**Hand-over after the visit: university robotics group**

They teach and do research on robots that work in ordinary rooms. They want a mobile manipulator: a small wheeled robot with one arm, a gripper and a depth camera held high that can look around. We expect five a year.

**Work**
- Pick things up to 60 mm across from tables 700 to 750 mm high, at least 350 mm beyond the front of the base.
- Carry 0.57 kg in the gripper without tipping. Standing still, briefly lift 14 N hung on the stretched arm.
- Carry 89 N on the base.
- Drive at 0.5 m/s on level indoor floors. Sessions last 2 hours at about 40 W average.

**Size**
- Base within 500 x 500 mm, height up to 1.7 m, mass up to 15 kg.
- It travels by car: taken apart with hand tools, no piece over 650 mm long.

**What it must take**
- Their laptop, 340 x 242 x 33 mm, 2.3 kg, with its own battery. It is the robot's computer and is lifted off often.
- Their depth camera, 283 x 62 x 35 mm, 0.47 kg, regulated 12 V, with M3 threads on a 96 x 32 mm pattern underneath. Lenses at least 1.25 m up, turning 120 degrees to each side and 60 degrees down.

**Safety**
- A red latching stop button, 0.8 to 1.1 m above the floor, away from the arm. It cuts every drive; control electronics and camera stay on.

Students will repair it with hand tools and the plain machines of a teaching workshop, so the battery and electronics must come out without taking the robot down.

Our shop welds, machines, prints plastics, works wood and sheet, and assembles electronics. Outside suppliers cover castings, mouldings, profiles, gears, springs and coatings.

## Design

**What the table and the load ask of the arm**

The hardest case is 14 N on the stretched arm. The next is 0.57 kg carried while driving, because then the robot can tip.

An arm on the deck is the obvious layout. With its shoulder 100 mm above the deck, a point 350 mm ahead on a 750 mm table is about 636 mm away in a straight line, and the table's edge is in the way. Held out level at that length, 14 N already asks 8.9 N m before the arm's own weight. So the shoulder goes on a mast, 942 mm up and 78 mm ahead of the mast's axis. The arm can then be short: 170 mm upper arm, 129 mm forearm and 200 mm from wrist to fingertips, 499 mm in all.

**Torque, joint by joint**

I count the load 472 mm from the lift axis.

- Lift: 14 N x 0.472 m = 6.6 N m, plus about 1.8 N m for the arm, makes 8.4 N m.
- Elbow: about 5 N m.
- Wrist: about 2.6 N m.

Every arm joint is a bought smart servo with motor, gears, bearings and position sensor in one case. Separate motors and gearboxes would mean designing five drives for five robots a year. Lift and elbow are EX-106+ units, 10.5 N m at 18.5 V; pan and wrist are RX-64.

Straight from a 12 V battery the lift servo would stall below 7 N m. A step-up converter therefore gives 17 V. With 0.5 V lost in the leads and a 95 % torque limit, stall is 10.5 x 16.5/18.5 x 0.95 = 8.9 N m. That is only 6 % above the 8.4 N m, which rest on an estimated arm weight. With 0.57 kg the lift joint needs 4.4 N m against 4.7 N m of short-time rating.

Roll, fingers and head use five AX-12+ servos. Tilting the camera takes about 0.6 kg x 50 mm = 0.3 N m of their 1.5 N m.

**Forks that carry torque on one side**

Each lift and elbow fork is driven by the horn on one cheek; the other cheek only runs on a ball-bearing idler. The web must pass all the torque to the next link. In 3 mm sheet, 28 mm wide, that would be 3 x 8,900/(28 x 3²) = 106 MPa in shear at stall, about the shear yield of 5052-H32. At 2 mm it would be 238 MPa and the fork would stay twisted. The forks are therefore 4 mm thick, for 60 MPa. The wrist's fork is driven the same way but is 2 mm thick, and slotted: at its servo's stall of 4.4 N m it sees 3 x 4,400/((30 - 5.5) x 2²) = 135 MPa, so it must be thicker too. In each 4 mm fork, six M2.5 screws on an 11 mm radius take 135 N each.

**A mast that comes apart**

A single tube would be 1.2 m long and would not travel. The mast is 25.4 mm slotted aluminium profile in lengths of 334, 508 and 356 mm, joined by a splice plate behind and a connector in the front slot. The slots also take the nuts for the arm plate, stop button and neck.

The loaded arm bends the mast with about 10 N m. That moves the camera about 5 mm, which is harmless for a robot that looks again before it grips. At the foot, a 6 mm aluminium plate under the deck takes three M6 screws. With about 12 mm of lever they share some 800 N.

**Staying upright without a front wheel**

Two driven 124 mm wheels and one rear caster always touch the floor. A fourth support in front would stop forward tipping, but on an uneven floor it could unload a driven wheel.

The balance comes from weight behind the axle. The stretched 14 N tips with 14 x 0.534 = 7.5 N m. The laptop gives back 4.4 N m, but it is lifted off often. The 1 kg lithium battery gives 1.3 N m, about 2 N m less than a lead-acid one of 2.5 kg. Two steel bars under the tail, 253 mm behind the axle, make up for both: (4.4 + 2)/(9.81 x 0.253) = 2.6 kg.

With the laptop off, I estimate that the caster lifts at 1.5 m/s² of braking with 0.57 kg stretched out, and on a 2.7 degree slope with 14 N. With the laptop aboard there is more in hand. The controller therefore limits braking to 0.8 m/s², and brings the wheels to rest when the lift servo reports more than 4.5 N m.

**Hull and wheel drives**

At five a year a moulded tub is out. The hull is 5 mm ABS, laser-cut, with tabs that locate the walls and M4 nuts set in slots. A student can recut one sheet. The small board holes are drilled.

Each gearmotor sits on a bent 4 mm aluminium bracket, and the wheel hangs on its 6 mm shaft. With everything aboard and nothing on the caster, a wheel would carry about 117 N. At the start of the shaft's flat, 22 mm from the wheel's centre, that is about 140 MPa. Pulling away at 0.8 m/s² needs about 0.75 N m per wheel, against 1 N m rated.

**Hand and head**

Palm, servo frames, fingers and tilt fork are printed in ABS, because most of them wrap round a servo case. The finger pads are nitrile rubber. At half of stall each pad presses with 0.75/0.067 = 11 N; with a friction of 0.5, two pads hold 11 N against the object's 5.6 N. At a fifth of stall, which the maker advises for long holds, they hold only 4.5 N, so the fingers need stronger servos or a lock, still to be worked out. The pads stand parallel at about 113 mm and close to within 0.5 mm of each other; on smaller objects they touch with their tips. The camera sits on a laser-cut shelf, with an orange tuft behind it.

**Power, stop and leads**

The stop button stands on a bracket behind the mast. Its contact holds in two relays that feed every drive; controller and camera are fed ahead of them. A brake resistor takes what a sinking arm feeds back.

On the four large servos each plug that takes power has its own fused pair, and lift and elbow have two such plugs each, so none carries over 3 A. The harness is tied to shoulder, upper arm, forearm and hand, with slack loops between them.

**Building and servicing it**

Motors, standoffs and cross walls go on the floor first, then the tail with its ballast, side walls, wheels and deck. The mast goes up section by section, then arm and head. Boards and battery go in last, through a 192 x 332 mm hatch under the laptop, held by two screws. They come out the same way with the mast standing, once the load rack and the laptop are off. Thanks to the ballast, the arm need not be folded and empty before the laptop is taken away.

**Check against the brief**

- Base: met, 406 mm long and about 426 mm wide over wheels and laptop leads.
- Height: met, about 1,535 mm at the worst head tilt.
- Mass: open. With a lead-acid battery my sum was 12.7 kg. Lithium battery, ballast and load rack make it 12.7 - 1.5 + 2.6 + 0.5 = 14.3 kg, which leaves 0.7 kg for end stops, brakes, spring, pan bearing and the smaller changes, to be weighed.
- Longest piece: met, 508 mm, or 559 mm with a splice left on. The looms must first be unplugged at the boards.
- Reach: met, 413 mm past the base at a 700 mm table.
- Objects of 60 mm: they fit between the fingers; the hold is to be tested, as only the pads' tips touch.
- 0.57 kg carried: missed for long holds, by the fingers' grip and, at full stretch, by the lift servo. For short ones the lift's 4.4 of 4.7 N m is too close to call until the arm has been weighed; tipping to be tested. At full stretch its 4.4 N m is so near the 4.5 N m limit that the controller may stop the wheels, so the arm should be drawn in for driving.
- 14 N lift: to be tested. The torque isn't shown to suffice, 8.4 of 8.9 N m with a converter true to 2 %, so the lift's spring must be sized to help. At stall the 4 mm forks work at little over half their shear yield, but the wrist's 2 mm one above it. Lifting 14 N also needs a level floor.
- 89 N on the base: to be tested, for the gearmotors' bearings and shafts. Their maker must state the side load they take, and the shafts' fatigue has to be worked out, as the 140 MPa alternates at the end of the flat with every turn. The load must sit behind the axle, where the laptop leaves only a strip 74 mm deep free on the deck. So a rack over the laptop carries it, bent from 3 mm aluminium sheet, with four feet whose tabs drop into the deck. It is open behind so that the laptop slides out, and lifts off by hand for the hatch. With all 89 N on its middle it sags about 4 mm, of the 12 mm free above the laptop.
- Speed: about 0.6 m/s unloaded; 0.5 m/s loaded to be tested.
- Two hours: met on paper, to be tested. A lead-acid battery of 96 Wh gives about 70 % at this rate, so 1.7 h. The lithium one holds 12.8 V x 8 Ah = 102 Wh, and 102 Wh/40 W is 2.5 h. That leaves the brakes 102/2 - 40 = 11 W at most. It is specified for the 44 A of all motors stalled. Its own charger comes with the robot, as a lead-acid one could overcharge it.
- Camera: height met, lenses at 1,395 mm or more. The joints turn 150 degrees to each side and 85 degrees down; whether the camera's lead has slack enough at both ends is to be tested.
- Laptop and camera fit: met. The laptop's 340 x 33 mm passes through the rack's 366 x 45 mm; the camera has M3 screws at 96 x 32 mm and a 12 V regulator.
- Stop button: height met, its top at 975 mm. Away from the arm: missed. It is behind the mast, but the arm can reach round to it, and only the software's planner keeps it away. Fixed end stops must do that; which joints need them, and at what angles, has to be worked out. The cut-off through the relays is to be tested.
- Hatch access: met for the battery, the four boards and the arm's converter, missed for the camera's regulator. That sits ahead of the mast's cross wall and would have to come out through a cable opening. It must move under the hatch, where a free place and new ways for its leads have to be worked out.

Weak spots: no joint has a brake, so the arm sinks after a stop. Long holds at full stretch overheat the lift servo, whose maker advises a fifth of stall. The arm so misses two needs, to stay up after a stop and to hold for long. For both, lift, elbow and wrist need light pin brakes that lock without power, and the lift a spring that carries the outer two; their sizes and seats have to be worked out. With its brake locked the lift servo reports no load, so the wheels must stand until it is released. The pan servo's own bearing carries the whole arm's tilting moment, which it should not; a larger one round the pan axis must take it, and its size and seats have to be worked out too. The ABS deck is clamped under the mast's feet and may creep, so the two gusset screws need metal sleeves through it to take the clamping, and checking until then.

The model that follows doesn't have the arm's end stops, the brakes and spring, the pan bearing, the thicker wrist fork, the fingers' stronger servos or lock, the deck's sleeves or the regulator's new place; all of them hold up its release.

design.py (build123d, millimetres) builds the pieces and their assembly, and ends with product, the parts list, where each made piece names the folder of its shop programs. Part 1 of 4:

FILE: design.py
"""A mobile manipulator. Two-wheel base, three-part mast, five-axis arm with a two-servo gripper, depth camera on a pan-tilt neck.
x forward, y to the robot's left, z up; the origin lies on the floor under the mast."""
import math

from build123d import *


CUT = Mode.SUBTRACT
LOW = (Align.CENTER, Align.CENTER, Align.MIN)
CLEAR = {2: 2.3, 2.2: 2.5, 2.5: 2.8, 3: 3.4, 4: 4.5, 6: 6.6}  # clearance holes
PITCH = {2: 0.4, 2.5: 0.45, 3: 0.5, 4: 0.7, 5: 0.8, 6: 1}
EDGE_BREAK, SPARE_HOLE, SEAM = 0.3, 2.1, 0.6
WASHERS = {4: (4.3, 9, 0.8), 5: (5.3, 20, 1.5), 6: (6.4, 12, 1.6)}  # bore, outside, thickness
PILOT = 1.7  # for 2.2 thread-forming screws
FIT = 0.15  # a side, where a bracket straddles a servo

UPPER_LEAN, FOREARM_LEAN, HAND_LEAN = 3.5, 89, 2
FINGER_IN = (10, -2)
HEAD_PAN, HEAD_TILT = -72, 14

# Hull
SHEET, THIN_SHEET, TAB_PLAY = 5, 3, 0.5
DECK_Z, DECK_FRONT, DECK_SIZE, DECK_R_FRONT, DECK_R_REAR = 130, 101, 406, 16, 50
DECK_TOP = DECK_Z + SHEET
HULL_HALF = 173
SIDE_OUTLINE = [(71, DECK_Z), (-268, DECK_Z), (-268, 86), (-159, 18), (39, 18), (71, 50)]
SIDE_TABS, SIDE_BOLTS, DECK_TAB = (-190, -10), (-232, -100, 35), 30
CROSS_TAB_Y, CROSS_BOLT_Y, FLOOR_TAB_Y, FLOOR_BOLT_Y = 110, 55, 40, 82
NUT_DEPTH, BOLT_DEPTH = 6, 13  # T-slots for M4, each nut held in by a dab of epoxy
FLOOR_Z, SHELF_Z = 23, 85
FLOOR_TOP, SHELF_TOP = FLOOR_Z + SHEET, SHELF_Z + SHEET
FRONT_X, MAST_BULKHEAD_X, BATTERY_BULKHEAD_X, REAR_X = 66, -49, -149, -258
# Panels between the side walls: origin x, z, slope, from, to, tabs (middle, width), bolts
PANELS = {
    "Floor": (0, FLOOR_Z, 0, -159, 35, [(-132, 24), (-62, 24), (14, 24)], [-100, -23]),
    "Chin panel": (40, 26, 45, 0, 38, [(6, 10), (32, 10)], [19]),
    "Front wall": (FRONT_X, 0, 90, 60, DECK_Z, [(72, 14), (116, 14)], [94]),
    "Mast bulkhead": (MAST_BULKHEAD_X, 0, 90, FLOOR_TOP, DECK_Z, [(48, 20), (108, 20)], [78]),
    "Battery bulkhead": (BATTERY_BULKHEAD_X, 0, 90, FLOOR_TOP, DECK_Z, [(48, 20), (108, 20)], [78]),
    "Caster shelf": (0, SHELF_Z, 0, REAR_X - SHEET, BATTERY_BULKHEAD_X - SHEET, [(-236, 20), (-180, 20)], [-208]),
    "Rear panel": (REAR_X, 0, 90, SHELF_TOP, DECK_Z, [(102, 12)], [119]),
}
DECK_BOLTS = [(x, s * (HULL_HALF + SHEET / 2)) for x in SIDE_BOLTS for s in (-1, 1)] + [(x - SHEET / 2, s * CROSS_BOLT_Y) for x in (FRONT_X, MAST_BULKHEAD_X) for s in (-1, 1)]
FLOOR_BOLTS = [(x - SHEET / 2, s * FLOOR_BOLT_Y) for x in (MAST_BULKHEAD_X, BATTERY_BULKHEAD_X) for s in (-1, 1)]  # hang the floor from the bulkheads
HATCH_X, HATCH_HALF, HATCH_GAP, HATCH_BOLT_Y, LEDGE = (-252, -60), 166, 0.4, 157, (16, 150)  # under the laptop
HATCH_BOLTS = [(BATTERY_BULKHEAD_X - SHEET / 2, s * HATCH_BOLT_Y) for s in (-1, 1)]
BACKING_X, BACKING_HALF, BACKING_T, BACKING_WAIST = (-47, 59), 70, 6, (-22, 34, 42)
BACKING_BOLTS = [(x, y) for x in (-35, 47) for y in (-58, 58)]
CABLE_HOLE_X, CABLE_HOLE = -30, 26

# Wheel drives
AXLE_X, WHEEL_D, WHEEL_WIDTH, TREAD, WHEEL_Y = 16, 124, 20.3, 8.5, 183
AXLE_Z = WHEEL_D / 2
MOTOR_Y, MOTOR_OFFSET, MOTOR_CIRCLE, MOTOR_SHAFT, MOTOR_FLAT = 165, 7, 31, 6, 2.5  # 37D gearmotor face
MOTOR_BOLTS = [(MOTOR_CIRCLE / 2 * math.cos(math.radians(a)), MOTOR_CIRCLE / 2 * math.sin(math.radians(a)) - MOTOR_OFFSET) for a in (60, 120, 240, 300)]
ANGLE_T, ANGLE_R = 4, 5  # sheet and bend radius of the motor and stop brackets
MOTOR_BRACKET_HALF, MOTOR_FOOT = 16, 34
MOTOR_FOOT_BOLTS = [(x, y) for x in (-9, 9) for y in (-13, -27)]
COLLAR_D, COLLAR_LENGTH, HUB_HEX, HUB_HEX_LENGTH, HUB_BORE_DEPTH, HUB_THREAD = 18, 11, 12.6, 20, 16, 10  # for a 1/2 inch hexagon wheel bore
SET_SCREW_Z = 7.8  # between side wall and wheel, where a key reaches it
HUB_LENGTH, HUB_CORNER, HUB_CHAMFER = COLLAR_LENGTH + HUB_HEX_LENGTH, HUB_HEX / math.sqrt(3) + 0.05, 0.5
CASTER_X, CASTER_D, CASTER_TRAIL, CASTER_PLATE_T = -213, 60, 22, 2.5
CASTER_BOLTS = [(x, y) for x in (-19, 19) for y in (-27, 27)]
BALLAST, BALLAST_X, BALLAST_Y, BALLAST_HOLES = (50, 110, 30), -237.5, 116, [(0, -36), (0, 36)]  # makes up for a light battery, and for the laptop when it is off
BALLAST_BOLTS = [(BALLAST_X + x, side * BALLAST_Y + y) for side in (-1, 1) for x, y in BALLAST_HOLES]

# Electrics
BATTERY = (65, 151, 94)
BATTERY_X, BATTERY_STRAP, WEBBING = BATTERY_BULKHEAD_X + BATTERY[0] / 2, 20, 1.5
CLEAT, CLEAT_HORN, CLEAT_PLAY = 12, 6, 0.5
TAB, TAB_T, RECEPTACLE, RECEPTACLE_GRIP = 6.3, 0.8, 19, 6  # quick-connect tabs
BOARD, BOARD_T, BOARD_R, BOARD_INSET, BOARD_X, BOARD_Y = (84, 80), 1.6, 3, 5, -104, 123
ARM_BOARD, ARM_BOARD_X = (60, 88), -208
STANDOFF, PILLAR, PILLAR_THREAD = 12, 35, 6  # the controller stands on pillars over the motor driver
BOARD_HOLES, ARM_BOARD_HOLES = [[(i * (w / 2 - BOARD_INSET), k * (h / 2 - BOARD_INSET)) for i in (-1, 1) for k in (-1, 1)] for w, h in (BOARD, ARM_BOARD)]
CONTROLLER_PLUGS = {"supply": (-24, 33), "arm bus": (-5, 33), "power board": (13, 33), "regulator": (-36, 22), "serial": (37, 19), "service": (24, 14), "driver": (-36, -14), "encoder right": (36, 0), "encoder left": (36, -18)}
DRIVER_PLUGS = {"supply": (0, 33), "motor right": (22, 32), "motor left": (-22, 32), "logic": (0, -34)}
POWER_PLUGS = {"battery": (-3.6, 33), "converter": (-21.6, 33), "logic": (35, 21), "stop": (36, 8), "controller": (36, -5.2), "wheels": (25, -31), "hand": (9, -31), "head": (-7, -31)}
ARM_PAIRS = ("pan", "lift rear", "lift front", "elbow rear", "elbow front", "wrist")  # one for each servo plug that takes power
ARM_PLUGS = {"converter": (22, -28), **{name: (23, -17 + 9.4 * k) for k, name in enumerate(ARM_PAIRS)}}
REGULATOR, REGULATOR_AT, CONVERTER, CONVERTER_AT, EAR, EAR_T = (32, 42, 18), (0, -50), (80, 100, 34), (-203, -96), 8, 3
PANEL_Z, SWITCH_Y, FUSE_Y, CHARGE_FUSE_Y, JACK_Y, VENTS_Y = 110, 58, 88, 114, 140, range(-140, 40, 12)
SWITCH_TABS, SWITCH_DEPTH, FUSE_TABS, FUSE_DEPTH = (-9, 9), 29, (-3.5, 3.5), 43
ARM_VOLTS = 17  # leaves the brake resistor room to cut in between this and the servos' 18.5 V
LEAD_DROP, TORQUE_LIMIT = 0.5, 0.95  # volts lost in an arm servo's pairs at stall; the limit set in each, which keeps its plugs under 3 A
LAPTOP, LAPTOP_X = (242, 340, 33), -179
RACK, RACK_X, RACK_T = (150, 183, 48), -200, 3  # length, half the width inside, height: carries the load over the laptop
RACK_ARCH, RACK_TABS, RACK_TAB = (45, 30), (-60, 60), 20  # half the way between the feet, and its height

MAST, MAST_R, MAST_CORE, SLOT_MOUTH, SLOT_LIP, SLOT_WIDE, SLOT_DEEP = 25.4, 1.6, 5, 6.5, 2.2, 14.3, 8.2
MAST_HALF = MAST / 2
MAST_LENGTHS, MAST_THREAD = (334, 508, 356), 14
MAST_JOINTS = (DECK_Z + MAST_LENGTHS[0], DECK_Z + MAST_LENGTHS[0] + MAST_LENGTHS[1])
MAST_TOP = DECK_Z + sum(MAST_LENGTHS)
SPLICE_T, SPLICE_HOLES = 5, [k * MAST for k in (-1.5, -0.5, 0.5, 1.5)]
SLOT_NUT, CONNECTOR, NUT_HEIGHT, NUT_BALL = 16, 100, 4.3, 3  # in the slots
GUSSET_WIDTH, GUSSET_LEG, GUSSET_VOID, GUSSET_HOLE, GUSSET_ACCESS = 22, 5, 21, 14, 12
ARM_PLATE, ARM_PLATE_Z, ARM_PLATE_BOLTS = (50, 10, 188), 767, (51, 141)
ARM_PLATE_SPARES = [(x, y) for x in (-8, 8) for y in (21, 32)]
STOP_X, STOP_Z, STOP_OUT, STOP_HALF, STOP_CORNER = -75, 952, 25, 18, 8
STOP_PLATE, STOP_BOLTS = (10, 30, 49), (20, 40)  # down from the flange: the plate's upper edge, its lower edge at the button and at the mast; its screws
STOP_THREAD, STOP_STEM, STOP_BLOCK, STOP_DEPTH = 22, 30, (34, 30, 42), 62
STRAP_Z, TIE_Z = (162, 1033), (760, 897)
LOOM, ARM_LOOM_D, LEAD_BUNDLE, HAND_LEAD, PAIR, WIRE = 8, 10, 6, 3.5, 2.8, 1.4
SMALL_TIE = (0.8, 1.8)  # thick, wide: passes the screw holes of the servos' flanges
UPPER_TIE, WRIST_TIE, NECK_TIE = (46, -36, 1043), (171, 74, 1060), (-40, -1, 1312)  # these only close the looms

# Servos. Origin on the output axis, horn toward +z, tail toward -y
LARGE = dict(tail=52, flange=19.5, horn=26, tail_hole=48.5, boss=2)  # EX-106+
MEDIUM = dict(tail=48, flange=17, horn=23.5, tail_hole=45.5, boss=0)  # RX-64
SERVO_HALF, SERVO_NOSE, SERVO_TAIL_X, SERVO_SIDE_X, SERVO_SIDE_Y, SERVO_SOCKET_Y = 20.1, 13, 11, 17.3, (4, -18, -40), -29
SERVO_COVER, SERVO_POCKET = 14.5, 5.5  # half the covers' width; a nut pocket behind each side hole
HORN_D, HORN_T, HORN_R, HORN_CLOCK, HUB_HOLE = 28, 4, 11, 22.5, 10  # Dynamixel horn: 8 x M2.5 on a 22 circle
FORK_SCREWS = [HORN_CLOCK + 45 * k for k in range(-3, 3)]  # a screw in every hole of a long fork's hub
WRIST_SCREWS, HUB_WASHERS = [HORN_CLOCK + 90 * k for k in range(4)], 0.6
BEARING = (6, 10, 3)  # MR106
IDLER_SEAT, IDLER_LIP, CAP_FLANGE, CAP_T, CAP_BORE = BEARING[1] - 0.012, 8.8, 7.6, 1, 3.2
AX_NOSE, AX_TAIL, AX_FLANGE, AX_FLANGE_T, AX_BACK, AX_HORN, AX_HORN_R = 11.5, 38.5, 16, 3.5, 19, 21, 8  # AX-12+ horn: 4 x M2 on a 16 circle
SOCKET_DEPTH, AX_SOCKET_Y = 6, -20
AX_SIDE_X, AX_SIDE_Y, AX_TAIL_HOLE, AX_PITCH = 13.5, (-6.5, -14.5, -22.5, -30.5), 36, 8

# Arm
PAN_X, LIFT_Z = 78, 942
BRACKET_T, BRACKET_HOLE_Z, BRACKET_HEIGHT, BRACKET_WIDTH, BRACKET_SHIFT = 2, 7.5, 10.5, 36, 3.5
LARGE_BACK, MEDIUM_BACK = LARGE["tail_hole"] + BRACKET_HOLE_Z, MEDIUM["tail_hole"] + BRACKET_HOLE_Z
PAN_Z = LIFT_Z - LARGE_BACK - MEDIUM["horn"]
PAN_MOUNT_X, PAN_MOUNT_WIDTH = MAST_HALF + ARM_PLATE[1], 42
PAN_MOUNT_BOLTS = [(x, y) for x in (-14, 14) for y in (-7, 7)]
PAN_SERVO_BOLTS = [(s * x, PAN_X - PAN_MOUNT_X - y) for x, y in ((SERVO_TAIL_X, MEDIUM["tail_hole"]), (SERVO_SIDE_X, -SERVO_SIDE_Y[2])) for s in (-1, 1)]
FORK_T, FORK_LENGTH, FORK_RAIL, FORK_BRACE, FORK_WINDOW = 4, 76, 3.5, (12, 46), 49  # the web carries the joint's torque from the horn's cheek
FORK_FACET = 3.2  # the legs are too long for one square bend
WRIST_FORK_LENGTH, WRIST_FORK_WIDTH, WRIST_SLOT, WRIST_SLOT_END, WRIST_SLOT_Y = 32, 30, 5.5, 12, 18
WRIST_TOP_HOLES = [(-10, 6.5), (10, 6.5)]
SPACER_D, SPACER_LENGTH, SPACER_THREAD = 6, 38, 7
UPPER_ARM, FOREARM = FORK_LENGTH + SPACER_LENGTH + LARGE_BACK, FORK_LENGTH + MEDIUM_BACK

# Hand
FRAME_HALF, FRAME_BASE, FRAME_PAD, FRAME_HOLE_Z, FRAME_LIP, FRAME_HEIGHT, NUT_POCKET = 12.5, 2.6, 4.2, 5.2, 2.5, 8, 4.05
FRAME_OUT, FRAME_SIDE, FRAME_TAIL, FRAME_Y = AX_FLANGE + FIT + FRAME_LIP, AX_SIDE_X + FRAME_HOLE_Z, AX_TAIL_HOLE + FRAME_HOLE_Z, AX_SIDE_Y[1]
SQUARE = [(x, y) for x in (-AX_PITCH, AX_PITCH) for y in (-AX_PITCH, AX_PITCH)]
ROLL_Z, FINGER_Z, FINGER_X = WRIST_FORK_LENGTH + AX_HORN, 123, 16.1
PALM_Z, PALM_FOOT, PALM_ARCH, PALM_BASE, PALM_BOLT_Z = FINGER_Z - AX_TAIL - FIT, 8.9, 11.5, 3, -5.4
LINK_BOLT = PALM_Z + PALM_BOLT_Z - ROLL_Z
TIE_HOLES = [(s * (FINGER_X - AX_SIDE_X), y) for s in (-1, 1) for y in AX_SIDE_Y[1:3]]
CHEEK_IN, CHEEK_T, CHEEK_R, CHEEK_HOLE = AX_HORN + FIT, 3.5, 11.5, 8
CHEEK_OUT = CHEEK_IN + CHEEK_T
BUSH_D, BUSH_FLANGE, BUSH_FLANGE_T, BUSH_BORE = 7.7, 11, 1, 3.2
BUSH_STEM = CHEEK_OUT - AX_BACK + 0.3
ROOT_TOP, TILT_TOP, WEB, TILT_POCKET = 26, 26.5, 4, 1.6
FINGER_BOLTS = [(x, y) for x in (-16, -11) for y in (-8, 8)]
FINGER_BACK, FINGER_LEAN, FINGER_RIB, FINGER_HEIGHT = -22, 4, 6, 29
FINGER_INSIDE = [(-1, 0), (-1, 2), (-6, 3.5), (-9, 7), (-12, 9), (-12, 26), (-15, FINGER_HEIGHT)]
BLADE_T, BLADE_HALF, BLADE_KNEE, BLADE_BEND, BLADE_TIP, BLADE_TIP_HALF = 2.6, 17, 30, 24, 23, 11
BLADE_BOLTS = [(y, z) for y in (-14, 14) for z in (7, 24.5)]
PAD_T, PAD_LENGTH, PAD_HALVES = 1, 20, (15, 10)  # rubber inside the tips

# Neck and head
HEAD_X, NECK_Z, NECK_SPACER = 12, 1360, FRAME_SIDE - MAST_HALF
NECK_BOLTS = (-40, -40 - MAST)
NECK_OUTLINE = [(15, 15), (-6, 18), (-21, 15), (-21, -20), (-16.5, -22), (-11.5, -80), (15, -80)]
SHELF_X, SHELF_HALF, TUFT_X, TUFT_HALF, TUFT_HEIGHT, TUFT_BOLT_Y = (-27, 27), 65, (-49, -32), 27, 12, 23
CAMERA, CAMERA_THREAD = (62, 283, 35), 8
CAMERA_BOLTS = [(x, y) for x in (-16, 16) for y in (-48, 48)]
CAMERA_LEAD_X, LEAD_SLOT = -20, (15, 18)  # passes the lead's USB plug and its ferrite
LENS_Y, LENS_D = (-63, -12, 13), 19
STRAND_D, STRAND_LENGTH, STRAND_Z = 3, 69, 3
STRANDS = [(-35.5, -11, -5), (-35.5, -3.5, -6), (-35.5, 4, 1), (-35.5, 12, 21), (-40.5, -7, -5.5), (-40.5, 0, -3), (-40.5, 6.5, 19), (-40.5, 14, 20), (-45.5, -4.5, -26), (-45.5, 1.5, 18), (-45.5, 11, 19)]  # x, y, lean


# Features

def block(x0, x1, y0, y1, z0, z1, mode=Mode.ADD):
    with Locations(((x0 + x1) / 2, (y0 + y1) / 2, (z0 + z1) / 2)):
        Box(abs(x1 - x0), abs(y1 - y0), abs(z1 - z0), mode=mode)


def rounds(d, z0, z1, points=((0, 0),), mode=Mode.ADD):
    with Locations(*[(x, y, min(z0, z1)) for x, y in points]):
        Cylinder(d / 2, abs(z1 - z0), align=LOW, mode=mode)


def holes(d, z0, z1, points=((0, 0),)):
    rounds(d, z0, z1, points, CUT)


def cross_holes(d, points, y0=-60, y1=60):
    """Holes along y at (x, z)."""
    with Locations(*[(x, (y0 + y1) / 2, z) for x, z in points]):
        Cylinder(d / 2, abs(y1 - y0), rotation=(90, 0, 0), mode=CUT)


def patch(x0, x1, y0, y1, mode=Mode.ADD, r=0):
    with Locations(((x0 + x1) / 2, (y0 + y1) / 2)):
        if r:
            RectangleRounded(abs(x1 - x0), abs(y1 - y0), r, mode=mode)
        else:
            Rectangle(abs(x1 - x0), abs(y1 - y0), mode=mode)


def spots(d, points, mode=CUT):
    with Locations(*points):
        Circle(d / 2, mode=mode)


def shape(points, mode=Mode.ADD):
    turn = sum(a[0] * b[1] - a[1] * b[0] for a, b in zip(points, [*points[1:], points[0]]))
    Polygon(*(points if turn > 0 else points[::-1]), align=None, mode=mode)


def mirrored(points):
    """An outline from its right half."""
    return [*points, *[(-x, y) for x, y in points[::-1] if x]]


def polar(r, angles, x=0, y=0):
    """Points on a circle; angles run from +y toward +x."""
    return [(x + r * math.sin(math.radians(a)), y + r * math.cos(math.radians(a))) for a in angles]


def hexagons(flats, z0, z1, points=((0, 0),), mode=Mode.ADD):
    with BuildSketch(Plane.XY.offset(min(z0, z1))) as section:
        with Locations(*points):
            RegularPolygon(flats / 2, 6, major_radius=False)
    extrude(section.sketch, abs(z1 - z0), mode=mode)


def turned(profile):
    with BuildSketch(Plane.XZ) as section:
        shape(profile)
    revolve(section.sketch, Axis.Z)


def t_slots(slots):
    """Slots for an M4 screw and its nut, each running into the sheet from (x, y) on its edge at an angle."""
    with Locations(*[Pos(x, y) * Rot(0, 0, angle) for x, y, angle in slots]):
        patch(0, BOLT_DEPTH, -2.2, 2.2, CUT)
        patch(NUT_DEPTH, NUT_DEPTH + 3.5, -3.6, 3.6, CUT)


def seam(plane, width, height, r):
    """The joint line round a cover that lies flush in this plane."""
    with BuildSketch(plane) as line:
        RectangleRounded(width, height, r)
        offset(amount=-SEAM, mode=CUT)
    extrude(line.sketch, SEAM, both=True, mode=CUT)


def tab_slot(x, y, length, width):
    patch(x - (length + TAB_PLAY) / 2, x + (length + TAB_PLAY) / 2, y - (width + TAB_PLAY) / 2, y + (width + TAB_PLAY) / 2, CUT)


HORN_HOLES = polar(HORN_R, range(0, 360, 45))
WEB_SCREWS = polar(HORN_R, range(45, 360, 90))
AX_HORN_HOLES = polar(AX_HORN_R, range(0, 360, 90))


# Hull

def panel_slots(name):
    start, end, _, bolts = PANELS[name][3:]
    slots = [(bolt, side * HULL_HALF, -90 * side) for side in (-1, 1) for bolt in bolts]
    if name.endswith("bulkhead"):
        slots += [(start, side * FLOOR_BOLT_Y, 0) for side in (-1, 1)]
    upper = {"Front wall": CROSS_BOLT_Y, "Mast bulkhead": CROSS_BOLT_Y, "Battery bulkhead": HATCH_BOLT_Y}
    return slots + [(end, side * upper[name], 180) for side in (-1, 1) if name in upper]


def panel_outline(name):
    start, end, tabs, _ = PANELS[name][3:]
    with BuildSketch() as outline:
        patch(start, end, -HULL_HALF, HULL_HALF)
        for middle, width in tabs:
            patch(middle - width / 2, middle + width / 2, -HULL_HALF - SHEET, HULL_HALF + SHEET)
        for side in (-1, 1):
            if name in ("Front wall", "Mast bulkhead"):
                patch(end, end + SHEET, side * (CROSS_TAB_Y - DECK_TAB / 2), side * (CROSS_TAB_Y + DECK_TAB / 2))
            if name.endswith("bulkhead"):
                patch(start - SHEET, start, side * (FLOOR_TAB_Y - DECK_TAB / 2), side * (FLOOR_TAB_Y + DECK_TAB / 2))
        t_slots(panel_slots(name))
    return outline.sketch


SIDE_SLOTS = [(x, DECK_Z, -90) for x in SIDE_BOLTS]
SHELF_BOARD_BOLTS = [(ARM_BOARD_X + x, y) for x, y in ARM_BOARD_HOLES]
FLOOR_BOARD_BOLTS = [(BOARD_X + x, side * BOARD_Y + y) for side in (-1, 1) for x, y in BOARD_HOLES]
FLOOR_MOTOR_BOLTS = [(AXLE_X + x, side * (MOTOR_Y + y)) for side in (-1, 1) for x, y in MOTOR_FOOT_BOLTS]
REGULATOR_BOLTS, CONVERTER_BOLTS = [[(x, y + side * (size[1] / 2 + EAR)) for side in (-1, 1)] for size, (x, y) in ((REGULATOR, REGULATOR_AT), (CONVERTER, CONVERTER_AT))]


def make_floor():
    with BuildPart() as floor:
        with BuildSketch():
            add(panel_outline("Floor"))
            for side in (-1, 1):
                for x in (MAST_BULKHEAD_X, BATTERY_BULKHEAD_X):
                    tab_slot(x - SHEET / 2, side * FLOOR_TAB_Y, SHEET, DECK_TAB)
                patch(BATTERY_X - BATTERY_STRAP / 2 - 1, BATTERY_X + BATTERY_STRAP / 2 + 1, side * BATTERY[1] / 2, side * (BATTERY[1] / 2 + SHEET), CUT, 1)
            spots(14, [(0, 0)])  # way to the mast's end screw
        extrude(amount=SHEET)
        holes(CLEAR[4], 0, SHEET, FLOOR_MOTOR_BOLTS + REGULATOR_BOLTS + FLOOR_BOLTS)
        holes(CLEAR[3], 0, SHEET, FLOOR_BOARD_BOLTS)
    return floor.part


def make_chin_panel():
    with BuildPart() as panel:
        extrude(panel_outline("Chin panel"), SHEET)
    return panel.part


def make_front_wall():
    with BuildPart() as wall:
        extrude(panel_outline("Front wall"), SHEET)
    return wall.part


def make_mast_bulkhead():
    with BuildPart() as bulkhead:
        with BuildSketch():
            add(panel_outline("Mast bulkhead"))
            for side in (-1, 1):
                patch(45, 110, side * 68, side * 152, CUT, 10)  # cable ways
            patch(45, 110, -42, 42, CUT, 10)
        extrude(amount=SHEET)
    return bulkhead.part


def make_battery_bulkhead():
    with BuildPart() as bulkhead:
        with BuildSketch():
            add(panel_outline("Battery bulkhead"))
            for side in (-1, 1):
                patch(97, 123, side * 78, side * 142, CUT, 6)  # cable ways
                tab_slot(SHELF_Z + SHEET / 2, side * FLOOR_TAB_Y, SHEET, DECK_TAB)
        extrude(amount=SHEET)
    return bulkhead.part


def make_caster_shelf():
    with BuildPart() as shelf:
        with BuildSketch():
            add(panel_outline("Caster shelf"))
            for side in (-1, 1):
                patch(BATTERY_BULKHEAD_X - SHEET, BATTERY_BULKHEAD_X - 0.5, side * (FLOOR_TAB_Y - DECK_TAB / 2), side * (FLOOR_TAB_Y + DECK_TAB / 2))
        extrude(amount=SHEET)
        holes(CLEAR[4], 0, SHEET, [(CASTER_X + x, y) for x, y in CASTER_BOLTS] + CONVERTER_BOLTS)
        holes(CLEAR[3], 0, SHEET, SHELF_BOARD_BOLTS)
        with Locations(*[(x, y, SHEET) for x, y in BALLAST_BOLTS]):  # flush, as the converter stands on one of them
            CounterSinkHole(CLEAR[4] / 2, COUNTERSINK / 2, counter_sink_angle=90)
    return shelf.part


def make_rear_panel():
    with BuildPart() as panel:
        with BuildSketch():
            add(panel_outline("Rear panel"))
            with Locations(*[(PANEL_Z, y) for y in VENTS_Y]):  # vents for converter, arm board and battery
                SlotOverall(20, SHEET, mode=CUT)
        extrude(amount=SHEET)
        holes(12.3, 0, SHEET, [(PANEL_Z, y) for y in (SWITCH_Y, FUSE_Y, CHARGE_FUSE_Y, JACK_Y)])
    return panel.part


def make_side_wall():
    with BuildPart() as wall:
        with BuildSketch() as outline:
            shape(SIDE_OUTLINE)
            fillet([v for v in outline.vertices() if v.Y < DECK_Z - 1], 6)
            for x in SIDE_TABS:
                patch(x - DECK_TAB / 2, x + DECK_TAB / 2, DECK_Z, DECK_TOP)
            t_slots(SIDE_SLOTS)
            for x, z, slope, _, _, tabs, bolts in PANELS.values():
                with Locations(Pos(x, z) * Rot(0, 0, slope)):
                    for middle, width in tabs:
                        tab_slot(middle, SHEET / 2, width, SHEET)
                    for bolt in bolts:
                        spots(CLEAR[4], [(bolt, SHEET / 2)])
            spots(COLLAR_D + 4, [(AXLE_X, AXLE_Z)])
        extrude(amount=SHEET)
    return wall.part


GUSSET_BOLTS = [(0, side * (MAST_HALF + GUSSET_HOLE)) for side in (-1, 1)]
COUNTERSINK = 9


def make_deck():
    with BuildPart() as deck:
        with BuildSketch() as outline:
            patch(DECK_FRONT - DECK_SIZE, DECK_FRONT, -DECK_SIZE / 2, DECK_SIZE / 2)
            fillet(outline.vertices().group_by(Axis.X)[0], DECK_R_REAR)
            fillet(outline.vertices().group_by(Axis.X)[-1], DECK_R_FRONT)
            for side in (-1, 1):
                for x in SIDE_TABS:
                    tab_slot(x, side * (HULL_HALF + SHEET / 2), DECK_TAB, SHEET)
                for x in RACK_TABS:
                    tab_slot(RACK_X + x, side * (RACK[1] + RACK_T / 2), RACK_TAB, RACK_T)
                for x in (FRONT_X, MAST_BULKHEAD_X):
                    tab_slot(x - SHEET / 2, side * CROSS_TAB_Y, SHEET, DECK_TAB)
            tab_slot(0, 0, MAST, MAST)  # locates the mast
            spots(CABLE_HOLE, [(CABLE_HOLE_X, 0)])
            spots(CLEAR[6], GUSSET_BOLTS)
            patch(*HATCH_X, -HATCH_HALF, HATCH_HALF, CUT, 3)
        extrude(amount=SHEET)
        with Locations(*[(x, y, SHEET) for x, y in DECK_BOLTS + BACKING_BOLTS]):
            CounterSinkHole(CLEAR[4] / 2, COUNTERSINK / 2, counter_sink_angle=90)
    return deck.part


def make_hatch():
    with BuildPart() as hatch:
        with BuildSketch():
            patch(HATCH_X[0] + HATCH_GAP, HATCH_X[1] - HATCH_GAP, HATCH_GAP - HATCH_HALF, HATCH_HALF - HATCH_GAP, r=3)
            spots(20, [(HATCH_X[0] + 40, -45)])  # finger hole
        extrude(amount=SHEET)
        with Locations(*[(x, y, SHEET) for x, y in HATCH_BOLTS]):
            CounterSinkHole(CLEAR[4] / 2, COUNTERSINK / 2, counter_sink_angle=90)
    return hatch.part


def make_hatch_ledge():
    with BuildPart() as ledge:
        with BuildSketch():
            RectangleRounded(*LEDGE, 2)
        extrude(amount=SHEET)
    return ledge.part


def make_backing_plate():
    with BuildPart() as plate:
        with BuildSketch():
            patch(*BACKING_X, -BACKING_HALF, BACKING_HALF, r=6)
            for side in (-1, 1):
                patch(*BACKING_WAIST[:2], side * BACKING_WAIST[2], side * 2 * BACKING_HALF, CUT, 10)
            spots(CABLE_HOLE, [(CABLE_HOLE_X, 0)])
            spots(CLEAR[6], [(0, 0)])
        extrude(amount=BACKING_T)
        holes(6, 0, BACKING_T, GUSSET_BOLTS)
        holes(4, 0, BACKING_T, BACKING_BOLTS)
    return plate.part


def make_grommet():
    r = CABLE_HOLE / 2
    with BuildPart() as grommet:
        turned([(r - 1.5, -BACKING_T - 1.5), (r + 0.5, -BACKING_T - 1.5), (r + 1.2, -BACKING_T), (r, -BACKING_T), (r, SHEET), (r + 1.5, SHEET), (r + 1.5, SHEET + 1.2), (r - 0.5, SHEET + 1.2), (r - 1.5, SHEET)])
    return grommet.part


# Wheel drives; the motors and their brackets lie inside the hull

MOTOR_BRACKET_AXLE = AXLE_Z - FLOOR_TOP


def motor_bracket_face():
    with BuildSketch() as face:
        spots(42, [(0, MOTOR_BRACKET_AXLE - MOTOR_OFFSET)], Mode.ADD)
        patch(-MOTOR_BRACKET_HALF, MOTOR_BRACKET_HALF, 0, MOTOR_BRACKET_AXLE)
        spots(12.3, [(0, MOTOR_BRACKET_AXLE)])  # pilot for the gearbox's boss
    return face.sketch


def angle_bracket(face, foot):
    """An L of sheet: its foot lies on z = 0 toward -y, its face rises from y = 0."""
    t, r = ANGLE_T, ANGLE_R
    with BuildSketch(Plane.YZ) as section:
        shape([(-foot, 0), (t, 0), (t, 60), (0, 60), (0, t), (-foot, t)])
        fillet(section.vertices().sort_by_distance((t, 0, 0))[0], r + t)
        fillet(section.vertices().sort_by_distance((0, t, 0))[0], r)
    extrude(section.sketch, 100, both=True)
    extrude(Plane.XZ * face, 60, both=True, mode=Mode.INTERSECT)


def make_motor_bracket():
    with BuildPart() as bracket:
        angle_bracket(motor_bracket_face(), MOTOR_FOOT)
        cross_holes(CLEAR[3], [(x, MOTOR_BRACKET_AXLE + y) for x, y in MOTOR_BOLTS])
        holes(4, 0, ANGLE_T, MOTOR_FOOT_BOLTS)
    return bracket.part


def make_wheel_hub():
    c, corner = HUB_CHAMFER, HUB_CORNER
    with BuildPart() as hub:
        turned([(0, 0), (COLLAR_D / 2 - c, 0), (COLLAR_D / 2, c), (COLLAR_D / 2, COLLAR_LENGTH), (0, COLLAR_LENGTH)])
        hexagons(HUB_HEX, COLLAR_LENGTH, HUB_LENGTH)
        with BuildSketch(Plane.XZ):
            shape([(corner - 2 * c, HUB_LENGTH), (corner, HUB_LENGTH - 2 * c), (corner, HUB_LENGTH)])
        revolve(axis=Axis.Z, mode=CUT)
        holes(MOTOR_SHAFT, 0, HUB_BORE_DEPTH - 0.5)
        holes(MOTOR_SHAFT - 0.2, 0, HUB_BORE_DEPTH)
        with BuildSketch(Plane.XZ):
            shape([(0, 0), (MOTOR_SHAFT / 2 + c, 0), (0, MOTOR_SHAFT / 2 + c)])
        revolve(axis=Axis.Z, mode=CUT)
        holes(5 - PITCH[5], 0, HUB_LENGTH)
        holes(5, HUB_LENGTH - HUB_THREAD, HUB_LENGTH)
        with Locations((0, 0, SET_SCREW_Z)), PolarLocations(COLLAR_D / 2, 2, 0, 180):
            Cylinder(2, COLLAR_D, rotation=(0, 90, 0), mode=CUT)
    return hub.part


def make_gearmotor():
    centre = [(0, -MOTOR_OFFSET)]
    with BuildPart() as motor:
        rounds(37, -26.5, 0, centre)
        chamfer(motor.edges().group_by(Axis.Z)[-1], 0.5)
        rounds(34.5, -57, -26.5, centre)
        rounds(35, -72, -57, centre)
        rounds(12, 0, 6)
        holes(MOTOR_SHAFT + 0.04, -10, 6)
        holes(3, -5, 0, MOTOR_BOLTS)
    return motor.part


def make_gearmotor_shaft():
    with BuildPart() as shaft:
        rounds(MOTOR_SHAFT - 0.02, -10, 22)
        block(-3, 3, MOTOR_FLAT, 4, 6.5, 22, CUT)
    return shaft.part


def make_wheel():
    rim, w = WHEEL_D / 2 - TREAD, WHEEL_WIDTH
    with BuildPart() as wheel:
        turned([(0, 0), (13, 0), (14, 7), (rim - 6, 7), (rim - 5, 0), (rim, 0), (rim, w), (rim - 5, w), (rim - 6, w - 7), (14, w - 7), (13, w), (0, w)])
        fillet([edge for edge in wheel.edges().filter_by(GeomType.CIRCLE) if 1 < edge.center().Z < w - 1], 2)
        hexagons(12.7, 0, w, mode=CUT)
    return wheel.part


def make_tyre():
    with BuildPart() as tyre:
        rounds(WHEEL_D, 0, WHEEL_WIDTH)
        fillet(tyre.edges().filter_by(GeomType.CIRCLE), 2)
        holes(WHEEL_D - 2 * TREAD, 0, WHEEL_WIDTH)
    return tyre.part


def make_caster_plate():
    with BuildPart() as plate:
        with BuildSketch():
            RectangleRounded(50, 66, 6)
            spots(CLEAR[4], CASTER_BOLTS)
        extrude(amount=-CASTER_PLATE_T)
        rounds(42, -8, -CASTER_PLATE_T)
        rounds(10, -15.1, -8)
        rounds(16, -17, -15.1)
    return plate.part


def make_caster_fork():
    axle = (-CASTER_TRAIL, CASTER_D / 2 - SHELF_Z)
    with BuildPart() as fork:
        with BuildSketch(Plane.XZ):
            shape([(15, -13), (-17, -13), (axle[0] - 8, axle[1]), (axle[0] + 7, axle[1] - 4)])
            spots(16, [axle], Mode.ADD)
        extrude(amount=14, both=True)
        block(-60, 30, -12, 12, -90, -15, CUT)
        rounds(44, -15, -8.05)
        holes(10.1, -15, -8)
        with Locations((axle[0], 0, axle[1])):
            Cylinder(4, 32, rotation=(90, 0, 0))
    return fork.part


def make_caster_wheel():
    with BuildPart() as wheel:
        rounds(CASTER_D, -11, 11)
        fillet(wheel.edges().filter_by(GeomType.CIRCLE), 5)
        rounds(16, -11.9, 11.9)
        holes(8.1, -12, 12)
    return wheel.part


def make_ballast():
    """A length of flat bar; z = 0 is the underside of the caster shelf."""
    width, length, height = BALLAST
    with BuildPart() as bar:
        block(-width / 2, width / 2, -length / 2, length / 2, -height, 0)
        chamfer(bar.edges(), 1)
        holes(4, -13, 0, BALLAST_HOLES)
        holes(4 - PITCH[4], -16, 0, BALLAST_HOLES)
    return bar.part


# Electrics

BATTERY_TABS, BATTERY_TAB_Z = [(-22, 56), (22, 56)], 3.6


def make_battery():
    w, l, h = BATTERY
    with BuildPart() as battery:
        Box(w, l, h, align=LOW)
        fillet(battery.edges().filter_by(Axis.Z), 3)
        for x, y in BATTERY_TABS:
            block(x - TAB / 2, x + TAB / 2, y - 8, y - 8 + TAB_T, h, h + BATTERY_TAB_Z)
            block(x - TAB / 2, x + TAB / 2, y - 8, y, h + BATTERY_TAB_Z - TAB_T / 2, h + BATTERY_TAB_Z + TAB_T / 2)
    return battery.part


def make_battery_cleat():
    """Stops the battery ahead and at both ends; z = 0 is the floor, x = 0 the battery's front."""
    half = BATTERY[1] / 2 + CLEAT_PLAY
    with BuildPart() as cleat:
        with BuildSketch():
            patch(-CLEAT, CLEAT, -half - CLEAT_HORN, half + CLEAT_HORN, r=2)
            patch(-CLEAT, CLEAT_PLAY, -half, half, CUT)
        extrude(amount=SHEET)
    return cleat.part


def make_receptacle():
    """z = 0 is the tip of its tab."""
    with BuildPart() as receptacle:
        block(-4.4, 4.4, -1.8, 1.8, -RECEPTACLE_GRIP, 2)
        block(-TAB / 2, TAB / 2, 0.01 - TAB_T / 2, TAB_T / 2 - 0.01, -RECEPTACLE_GRIP, 0.5, CUT)
        rounds(6, 2, RECEPTACLE - RECEPTACLE_GRIP)
        holes(4.2, 5, RECEPTACLE)
    return receptacle.part


def make_battery_strap():
    with BuildPart() as strap:
        with BuildSketch(Plane.YZ):
            patch(-BATTERY[1] / 2 - WEBBING, BATTERY[1] / 2 + WEBBING, -SHEET - WEBBING, BATTERY[2] + WEBBING, r=WEBBING)
            patch(-BATTERY[1] / 2, BATTERY[1] / 2, -SHEET, BATTERY[2], CUT)
        extrude(amount=BATTERY_STRAP / 2, both=True)
    return strap.part


def make_board(size, screws):
    """A bare circuit board."""
    with BuildPart() as board:
        with BuildSketch():
            RectangleRounded(*size, BOARD_R)
            spots(3.2, screws)
        extrude(amount=BOARD_T)
    return board.part


def make_standoff():
    with BuildPart() as standoff:
        hexagons(5.5, 0, STANDOFF)
        holes(3, 0, STANDOFF)
    return standoff.part


def make_pillar():
    with BuildPart() as pillar:
        hexagons(5.5, 0, PILLAR)
        rounds(3, -PILLAR_THREAD, 0)
        holes(3, PILLAR - PILLAR_THREAD, PILLAR)
    return pillar.part


def make_power_module(size, fins=()):
    """A potted converter with two ears."""
    w, l, h = size
    with BuildPart() as module:
        with BuildSketch():
            SlotCenterToCenter(l + 2 * EAR, 12, rotation=90)
            spots(CLEAR[4], [(0, side * (l / 2 + EAR)) for side in (-1, 1)])
        extrude(amount=EAR_T)
        Box(w, l, h, align=LOW)
        for y in fins:
            block(-w / 2, w / 2, y - 2, y + 2, h - 7, h, CUT)
    return module.part


def make_main_switch():
    with BuildPart() as switch:
        block(-8, 8, -14, 14, -20, 0)
        rounds(12, 0, 11)
        with Locations(Pos(0, 0, 9) * Rot(9, 0, 0)):
            Cone(1.8, 2.8, 19, align=LOW)
        for y in SWITCH_TABS:
            block(-TAB / 2, TAB / 2, y - TAB_T / 2, y + TAB_T / 2, -SWITCH_DEPTH, -20)
    return switch.part


def make_fuse_holder():
    with BuildPart() as holder:
        rounds(16, 0, 3)
        rounds(13, 3, 11)
        rounds(12, -12, 0)
        rounds(11, -36, -12)
        for y in FUSE_TABS:
            block(-TAB / 2, TAB / 2, y - TAB_T / 2, y + TAB_T / 2, -FUSE_DEPTH, -36)
    return holder.part


def make_charging_socket():
    with BuildPart() as socket:
        rounds(14, 0, 2)
        rounds(12, -11, 0)
        rounds(10, -16, -11)
        holes(5.7, -8, 2)
        rounds(2, -8, 0)
        for y in (-3.5, 3.5):
            block(-1.2, 1.2, y - 0.3, y + 0.3, -21, -16)
    return socket.part


def make_panel_nut(thread, flats, height):
    with BuildPart() as nut:
        hexagons(flats, 0, height)
        holes(thread, 0, height)
    return nut.part


STOP_HOLES = [(-STOP_X, down) for down in STOP_BOLTS]


def stop_bracket_face():
    """The side plate; x = 0 is the button's axis, y runs down from the flange."""
    (top, rear, low), front = STOP_PLATE, MAST_HALF - STOP_X - 0.5
    with BuildSketch() as face:
        shape([(-STOP_HALF, 0), (STOP_HALF, 0), (STOP_HALF, top), (front, top), (front, low), (front - MAST, low), (-STOP_HALF, rear)])
        fillet([v for v in face.vertices() if v.Y > top or v.X > STOP_HALF], 2)
        spots(CLEAR[6], STOP_HOLES)
    return face.sketch


def stop_bracket_flange():
    with BuildSketch() as flange:
        patch(-STOP_HALF, STOP_HALF, -STOP_OUT - STOP_HALF, 0)
        fillet(flange.vertices().group_by(Axis.Y)[0], STOP_CORNER)
        spots(STOP_THREAD + 0.4, [(0, -STOP_OUT)])  # IEC 60947-5-1 panel hole D22
    return flange.sketch


def make_stop_bracket():
    with BuildPart() as bracket:
        angle_bracket(stop_bracket_face(), STOP_OUT + STOP_HALF)
        with BuildSketch() as scrap:
            patch(-STOP_HALF, STOP_HALF, -STOP_OUT - STOP_HALF, -ANGLE_R)
            add(stop_bracket_flange(), mode=CUT)
        extrude(scrap.sketch, ANGLE_T, mode=CUT)
    return bracket.part


def make_stop_switch():
    with BuildPart() as switch:
        turned([(0, -STOP_STEM), (9.5, -STOP_STEM), (10, 0.5 - STOP_STEM), (10, -14), (STOP_THREAD / 2, -14), (STOP_THREAD / 2, 0), (14.5, 0), (14.5, 3), (12, 3), (12, 7), (0, 7)])
    return switch.part


def make_stop_mushroom():
    with BuildPart() as mushroom:
        turned([(0, 7), (14.5, 7), (14.5, 17), (20, 18), (20, 23), (0, 23)])
        fillet(mushroom.edges().group_by(Axis.Z)[-1], 3)
    return mushroom.part


def make_stop_contact_block():
    """Its lever clamps it on the button's stem."""
    w, l, h = STOP_BLOCK
    top = h - STOP_DEPTH
    with BuildPart() as contacts:
        block(-w / 2, w / 2, -l / 2, l / 2, -STOP_DEPTH, top)
        fillet(contacts.edges().filter_by(Axis.Z), 2)
        block(-w / 2 - 11, -w / 2, -3, 3, top - 4, top - 2)
        for side in (-1, 1):
            block(side * (w / 2 - 2), side * w / 2, -l / 2, l / 2, top - 22, top - 8, CUT)
            block(side * 5, side * 13, -5, 5, -STOP_DEPTH, 6 - STOP_DEPTH, CUT)  # screw terminals
        holes(20, -STOP_STEM, top)
    return contacts.part


def make_laptop_underside():
    w, l, _ = LAPTOP
    with BuildPart() as underside:
        with BuildSketch(Plane.XY.offset(3)):
            RectangleRounded(w - 8, l - 8, 6)
        with BuildSketch(Plane.XY.offset(10)):
            RectangleRounded(w, l, 6)
        loft()
        rounds(12, 0, 3, [(x, y) for x in (-100, 100) for y in (-145, 145)])
    return underside.part


LAPTOP_HINGE, LAPTOP_USB_X = 14, (-40, -20)


def make_laptop_case():
    w, l, _ = LAPTOP
    with BuildPart() as case:
        with BuildSketch(Plane.XY.offset(10)):
            patch(-w / 2 + LAPTOP_HINGE, w / 2 - 3, -l / 2, l / 2, r=1)
        extrude(amount=13)
        for x0, x1, z0, z1 in ((-103, -70, 17, 21.5), (-103, -78, 11, 14), (72, 87, 12.5, 18.5), (93, 107, 11.5, 21.5)):  # card slots, USB, network
            block(x0, x1, -l / 2, -l / 2 + 10, z0, z1, CUT)
        seam(Plane((0, -l / 2, 16.5), (1, 0, 0), (0, -1, 0)), 130, 11, 1)  # disc drive
        for x in LAPTOP_USB_X:
            block(x - 6.5, x + 6.5, l / 2 - 10, l / 2, 13.5, 19.5, CUT)
    return case.part


def make_laptop_frame():
    """Hinge, battery, front edge and screen bezel."""
    w, l, h = LAPTOP
    with BuildPart() as frame:
        with BuildSketch(Plane.XY.offset(10)):
            RectangleRounded(w, l, 6)
        extrude(amount=h - 10)
        fillet(frame.edges().group_by(Axis.Z)[-1], 3)
        block(-w / 2 + LAPTOP_HINGE, w / 2 - 3, -l, l, 10, 23, CUT)
        block(-w / 2 + LAPTOP_HINGE, w, -l, l, 26.5, h, CUT)
    return frame.part


def make_laptop_lid():
    w, l, h = LAPTOP
    with BuildPart() as lid:
        with BuildSketch(Plane.XY.offset(26.5)) as outline:
            patch(-w / 2 + LAPTOP_HINGE, w / 2, -l / 2, l / 2)
            fillet(outline.vertices().group_by(Axis.X)[-1], 6)
        extrude(amount=h - 26.5)
        fillet(lid.edges().group_by(Axis.Z)[-1].sort_by(Axis.X)[1:], 2.5)
    return lid.part


def make_load_rack():
    """A table bent from one sheet; z = 0 is the deck, into which its tabs drop."""
    length, half, top = RACK
    with BuildPart() as rack:
        with BuildSketch(Plane.YZ) as section:
            patch(-half - RACK_T, half + RACK_T, 0, top)
            fillet(section.vertices().group_by(Axis.Y)[-1], 2 * RACK_T)
            patch(-half, half, -top, top - RACK_T, CUT, RACK_T)
        extrude(amount=length / 2, both=True)
        block(-RACK_ARCH[0], RACK_ARCH[0], -2 * half, 2 * half, -1, RACK_ARCH[1], CUT)  # way for the laptop's leads
        for side in (-1, 1):
            for x in RACK_TABS:
                block(x - RACK_TAB / 2, x + RACK_TAB / 2, side * half, side * (half + RACK_T), -SHEET, 1)
    return rack.part


def make_usb_plug():
    with BuildPart() as plug:
        block(-8, 8, -14, 14, 0, 8)
        fillet(plug.edges().filter_by(Axis.Y), 2)
    return plug.part


def make_usb_shell():
    with BuildPart() as shell:
        block(-6, 6, -26, -14, 1.75, 6.25)
        block(-5.6, 5.6, -26, -17, 4, 5.9, CUT)
    return shell.part


def make_ferrite():
    with BuildPart() as ferrite:
        rounds(13, -15, 15)
        fillet(ferrite.edges().filter_by(GeomType.CIRCLE), 2)
        holes(7.6, -15, 15)
    return ferrite.part


# Mast

def mast_section():
    mouth, wide, lip, floor = SLOT_MOUTH / 2, SLOT_WIDE / 2, MAST_HALF - SLOT_LIP, MAST_HALF - SLOT_DEEP
    with BuildSketch() as slot:
        shape(mirrored([(mouth, MAST_HALF), (mouth, lip), (wide, lip), (wide, wide + 1.55), (floor - 1.55, floor)]))
        fillet([v for v in slot.vertices() if abs(v.X) > mouth + 1 or v.Y < floor + 1], 0.5)
    with BuildSketch() as section:
        RectangleRounded(MAST, MAST, MAST_R)
        Circle(MAST_CORE / 2, mode=CUT)
        with PolarLocations(0, 4):
            add(slot.sketch, mode=CUT)
        fillet([v for v in section.vertices() if abs(min(abs(v.X), abs(v.Y)) - mouth) < 0.01], 0.5)
    return section.sketch


def make_mast(length, thread=0):
    with BuildPart() as mast:
        extrude(mast_section(), length)
        if thread:
            holes(6, 0, thread)  # for the end screw
    return mast.part


def slot_bar(length, threads):
    """z = 0 bears on the slot's lips."""
    with BuildSketch(Plane.XZ) as section:
        shape(mirrored([(5.8, 0), (5.8, -2.4), (3.9, -NUT_HEIGHT)]))
    extrude(section.sketch, length / 2, both=True)
    holes(6, -NUT_HEIGHT, 0, [(0, y) for y in threads])


def make_slot_nut():
    with BuildPart() as nut:
        slot_bar(SLOT_NUT, [0])
        with Locations((0, SLOT_NUT / 3, SLOT_LIP - SLOT_DEEP + NUT_BALL / 2)):
            Sphere(NUT_BALL / 2)  # sprung: it bears on the slot's floor, and the nut stays where it is put
    return nut.part


def make_slot_connector():
    with BuildPart() as connector:
        slot_bar(CONNECTOR, SPLICE_HOLES)
    return connector.part


def make_splice_plate():
    with BuildPart() as plate:
        with BuildSketch():
            RectangleRounded(MAST, 4 * MAST, 1)
            spots(CLEAR[6], [(0, y) for y in SPLICE_HOLES])
        extrude(amount=SPLICE_T)
    return plate.part

def gusset_section():
    with BuildSketch() as section:
        shape([(0, 0), (MAST, 0), (MAST, GUSSET_LEG), (GUSSET_LEG, MAST), (0, MAST)])
        shape([(GUSSET_LEG, GUSSET_LEG), (GUSSET_VOID, GUSSET_LEG), (GUSSET_LEG, GUSSET_VOID)], CUT)
        fillet(section.vertices(), 0.6)
    return section.sketch


def make_foot_gusset():
    with BuildPart() as gusset:
        extrude(Plane.YZ * gusset_section(), GUSSET_WIDTH / 2, both=True)
        holes(CLEAR[6], 0, GUSSET_LEG, [(0, GUSSET_HOLE)])
        holes(GUSSET_ACCESS, GUSSET_LEG, MAST, [(0, GUSSET_HOLE)])
        cross_holes(CLEAR[6], [(0, GUSSET_HOLE)], 0, GUSSET_LEG)
        cross_holes(GUSSET_ACCESS, [(0, GUSSET_HOLE)], GUSSET_LEG, MAST)
    return gusset.part


ARM_PLATE_TAPS = [(x, PAN_Z - ARM_PLATE_Z + y) for x, y in PAN_MOUNT_BOLTS]


def make_arm_plate():
    width, t, length = ARM_PLATE
    with BuildPart() as plate:
        block(-width / 2, width / 2, 0, length, 0, t)
        holes(CLEAR[6], 0, t, [(0, y) for y in ARM_PLATE_BOLTS])
        holes(4, 0, t, ARM_PLATE_TAPS)
        holes(CLEAR[2.5], 0, t, ARM_PLATE_SPARES)
    return plate.part


BUNDLE = [(-MAST_HALF, MAST_HALF), (-22.5, 9), (-24, -4), (-MAST_HALF, -MAST_HALF)]  # round the back of the mast and its cables
ROUND_MAST = BUNDLE + [(MAST_HALF, -MAST_HALF), (MAST_HALF, MAST_HALF)]
ROUND_TRUNK = ROUND_MAST[1:] + [(-13.5, 18.4), (-17.5, 20.4), (-21.5, 19), (-23.3, 15.5)]  # below the arm, round its power loom too
ROUND_PLATE = BUNDLE + [(MAST_HALF, -ARM_PLATE[0] / 2), (PAN_MOUNT_X, -ARM_PLATE[0] / 2), (PAN_MOUNT_X, ARM_PLATE[0] / 2), (MAST_HALF, ARM_PLATE[0] / 2)]


def make_inline_plug():
    """A plug in its socket, each crimped on its lead."""
    with BuildPart() as pair:
        block(-3, 3, -5, 5, -8, 0)
        block(-2.2, 2.2, -4.3, 4.3, 0, 8)
        block(3, 4.2, -1.5, 1.5, -4, 4)  # latch
        block(2.2, 3, -1.5, 1.5, -1, 4)
    return pair.part


def make_band(path, thickness, width, head=False):
    """A strap or cable tie, as drawn tight."""
    with BuildPart() as band:
        with BuildSketch():
            shape(path)
            offset(amount=thickness)
            shape(path, CUT)
        extrude(amount=width)
        if head:
            block(-26, -20, -13, -7.5, -1, width + 1)
    return band.part


def make_loom_tie(d):
    with BuildPart() as tie:
        rounds(d + 2, -1.25, 1.25)
        block(d / 2, d / 2 + 4.5, -2, 2, -2, 2)
        holes(d, -2, 2)
    return tie.part


# The ties that anchor the harness. One that passes a flange has its origin in the mouth of the hole, x toward the flange's edge and y out of its face

LAND = (0.85, SERVO_HALF - SERVO_SIDE_X, HORN_T)  # what the tie closes round: from the band in the hole, to the flange's edge; the flange's thickness
AX_LAND = (SMALL_TIE[0] / 2, AX_TAIL - AX_TAIL_HOLE, AX_FLANGE_T)
RAIL_LAND = (0, FORK_RAIL, FORK_T)


def land_section(land):
    with BuildSketch() as section:
        patch(land[0], land[1], -land[2], 0)
    return section.sketch


def beside_flange(d):
    """Where a lead of this diameter lies on the flange's edge."""
    return Pos(LAND[1] + d / 2, -LAND[2] / 2, 0)


def across_land(land, d, side=1):
    """Where a lead lies that crosses the edge, on the outer face (side 1) or the inner (-1)."""
    t, width = SMALL_TIE
    return facing((land[1] + width / 2, (d / 2 + t) * side - land[2] * (side < 0), 0), AHEAD, (0, side, 0))


def tie_loop(held):
    t, width = SMALL_TIE
    with BuildSketch() as band:
        offset(held, t)
        add(held, mode=CUT)
    extrude(band.sketch, width / 2, both=True)


def tie_head(d):
    block(d / 2 + 0.2, d / 2 + 3.6, -1.7, 1.7, -1.7, 1.7)


def make_flange_tie(d):
    """Passes through a servo's flange and round a lead that runs along its edge."""
    seat, half = beside_flange(d), LAND[2] / 2
    x, y = seat.position.X, seat.position.Y
    turn = math.degrees(math.acos(d / 2 / math.hypot(x - LAND[0], half)) + math.atan2(half, x - LAND[0]))
    with BuildSketch() as held:
        shape([(LAND[0], 0), *polar(d / 2, (turn - 90, 270 - turn), x, y), (LAND[0], -LAND[2])])
        spots(d, [(x, y)], Mode.ADD)
    with BuildPart() as tie:
        tie_loop(held.sketch)
        with Locations(seat):
            tie_head(d)
    return tie.part


def make_crossed_tie(held, seat, d):
    """A figure of eight: one turn round what holds it, the other round the lead at seat."""
    t, width = SMALL_TIE
    with BuildPart() as tie:
        tie_loop(held)
        with Locations(seat):
            rounds(d + 2 * t + 0.1, -width / 2, width / 2)
            tie_head(d)
            holes(d, -width, width)
    return tie.part


def spacer_section():
    with BuildSketch() as section:
        Circle(SPACER_D / 2)
    return section.sketch


# Servos

def plug_section(pins, grip=0):
    """A housing of 2.5 pitch; its two cut corners key it."""
    half = (2.5 * pins + 1.7 + grip) / 2
    with BuildSketch() as section:
        shape(mirrored([(half, -2.4), (half, 1.2), (half - 1.2, 2.4)]))
    return section.sketch


def bus_socket(pins, floor):
    extrude(floor * plug_section(pins), SOCKET_DEPTH + 1, dir=floor.z_axis.direction, mode=CUT)


def side_socket(side):
    return Location(Plane((side * (SERVO_HALF - SOCKET_DEPTH), SERVO_SOCKET_Y, 0), (0, 1, 0), (side, 0, 0)))


def back_socket(size):
    return Pos(0, -36, SOCKET_DEPTH + HORN_T - 1 - size["horn"]) * Rot(180, 0, 0)


def small_socket(side):
    return Pos(side * 5.1, AX_SOCKET_Y, SOCKET_DEPTH - AX_BACK) * Rot(180, 0, 0)


def make_bus_plug(pins):
    with BuildPart() as plug:
        extrude(plug_section(pins, 0.04), SOCKET_DEPTH + 1.5)
        with Locations((0, 0, SOCKET_DEPTH + 1.5)), GridLocations(2.5, 0, pins, 1):
            Box(1.8, 2.6, 3, mode=CUT)
    return plug.part


def make_servo(size):
    """The case of an EX-106+ or RX-64."""
    tail, flange, face, half = size["tail"], size["flange"], size["horn"] - HORN_T - 0.5, SERVO_HALF
    cover = size["tail_hole"] - 3.5
    with BuildPart() as case:
        with BuildSketch():
            shape(mirrored([(half - 6, SERVO_NOSE), (half, SERVO_NOSE - 6), (half, 3 - tail), (half - 3, -tail)]))
        extrude(amount=flange, both=True)
        with BuildSketch():
            shape(mirrored([(10, SERVO_NOSE), (SERVO_COVER, SERVO_NOSE - 4.5), (SERVO_COVER, -20)]))
        extrude(amount=face, both=True)
        with BuildSketch():
            shape(mirrored([(SERVO_COVER, -15), (SERVO_COVER, 4 - cover), (10.5, -cover)]))
        extrude(amount=face + 1.5, both=True)
        block(-10, 10, -37, -29, face + 1.2, face + 2, CUT)  # label seat
        bus_socket(4, back_socket(size))
        for side in (-1, 1):
            block(side * (half - 1.6), side * half, -tail, SERVO_NOSE, HORN_T - flange, flange - HORN_T, CUT)
            for y in SERVO_SIDE_Y:
                block(side * SERVO_COVER, side * half, y - SERVO_POCKET / 2, y + SERVO_POCKET / 2, HORN_T - flange, flange - HORN_T, CUT)
            bus_socket(4, side_socket(side))
            holes(2.5, side * (flange - 5), side * flange, [(x, -size["tail_hole"]) for x in (-SERVO_TAIL_X, SERVO_TAIL_X)])
            holes(2.5, -flange, flange, [(side * SERVO_SIDE_X, y) for y in SERVO_SIDE_Y])
        rounds(7.4, -face, BEARING[2] - size["horn"])
        holes(3, BEARING[2] - size["horn"], BEARING[2] - size["horn"] + 7)
        holes(8.06, face - 10, face)
    return case.part


def make_servo_horn(size):
    top = size["horn"]
    with BuildPart() as horn:
        rounds(HORN_D, top - HORN_T, top)
        rounds(8, top - HORN_T - 10.5, top + size["boss"])
        rounds(HUB_HOLE - 0.2, top - 1, top + size["boss"])
        holes(2.5, top - HORN_T, top, HORN_HOLES)
        holes(5.6, top + size["boss"] - 2.5, top + size["boss"])
        rounds(4.5, top + size["boss"] - 2.5, top + size["boss"] - 0.1)  # the horn's own screw
        hexagons(2, top + size["boss"] - 1.5, top + size["boss"], mode=CUT)
    return horn.part


AX_HOLES = [(s * AX_SIDE_X, y) for s in (-1, 1) for y in AX_SIDE_Y] + [(s * AX_PITCH, -AX_TAIL_HOLE) for s in (-1, 1)]
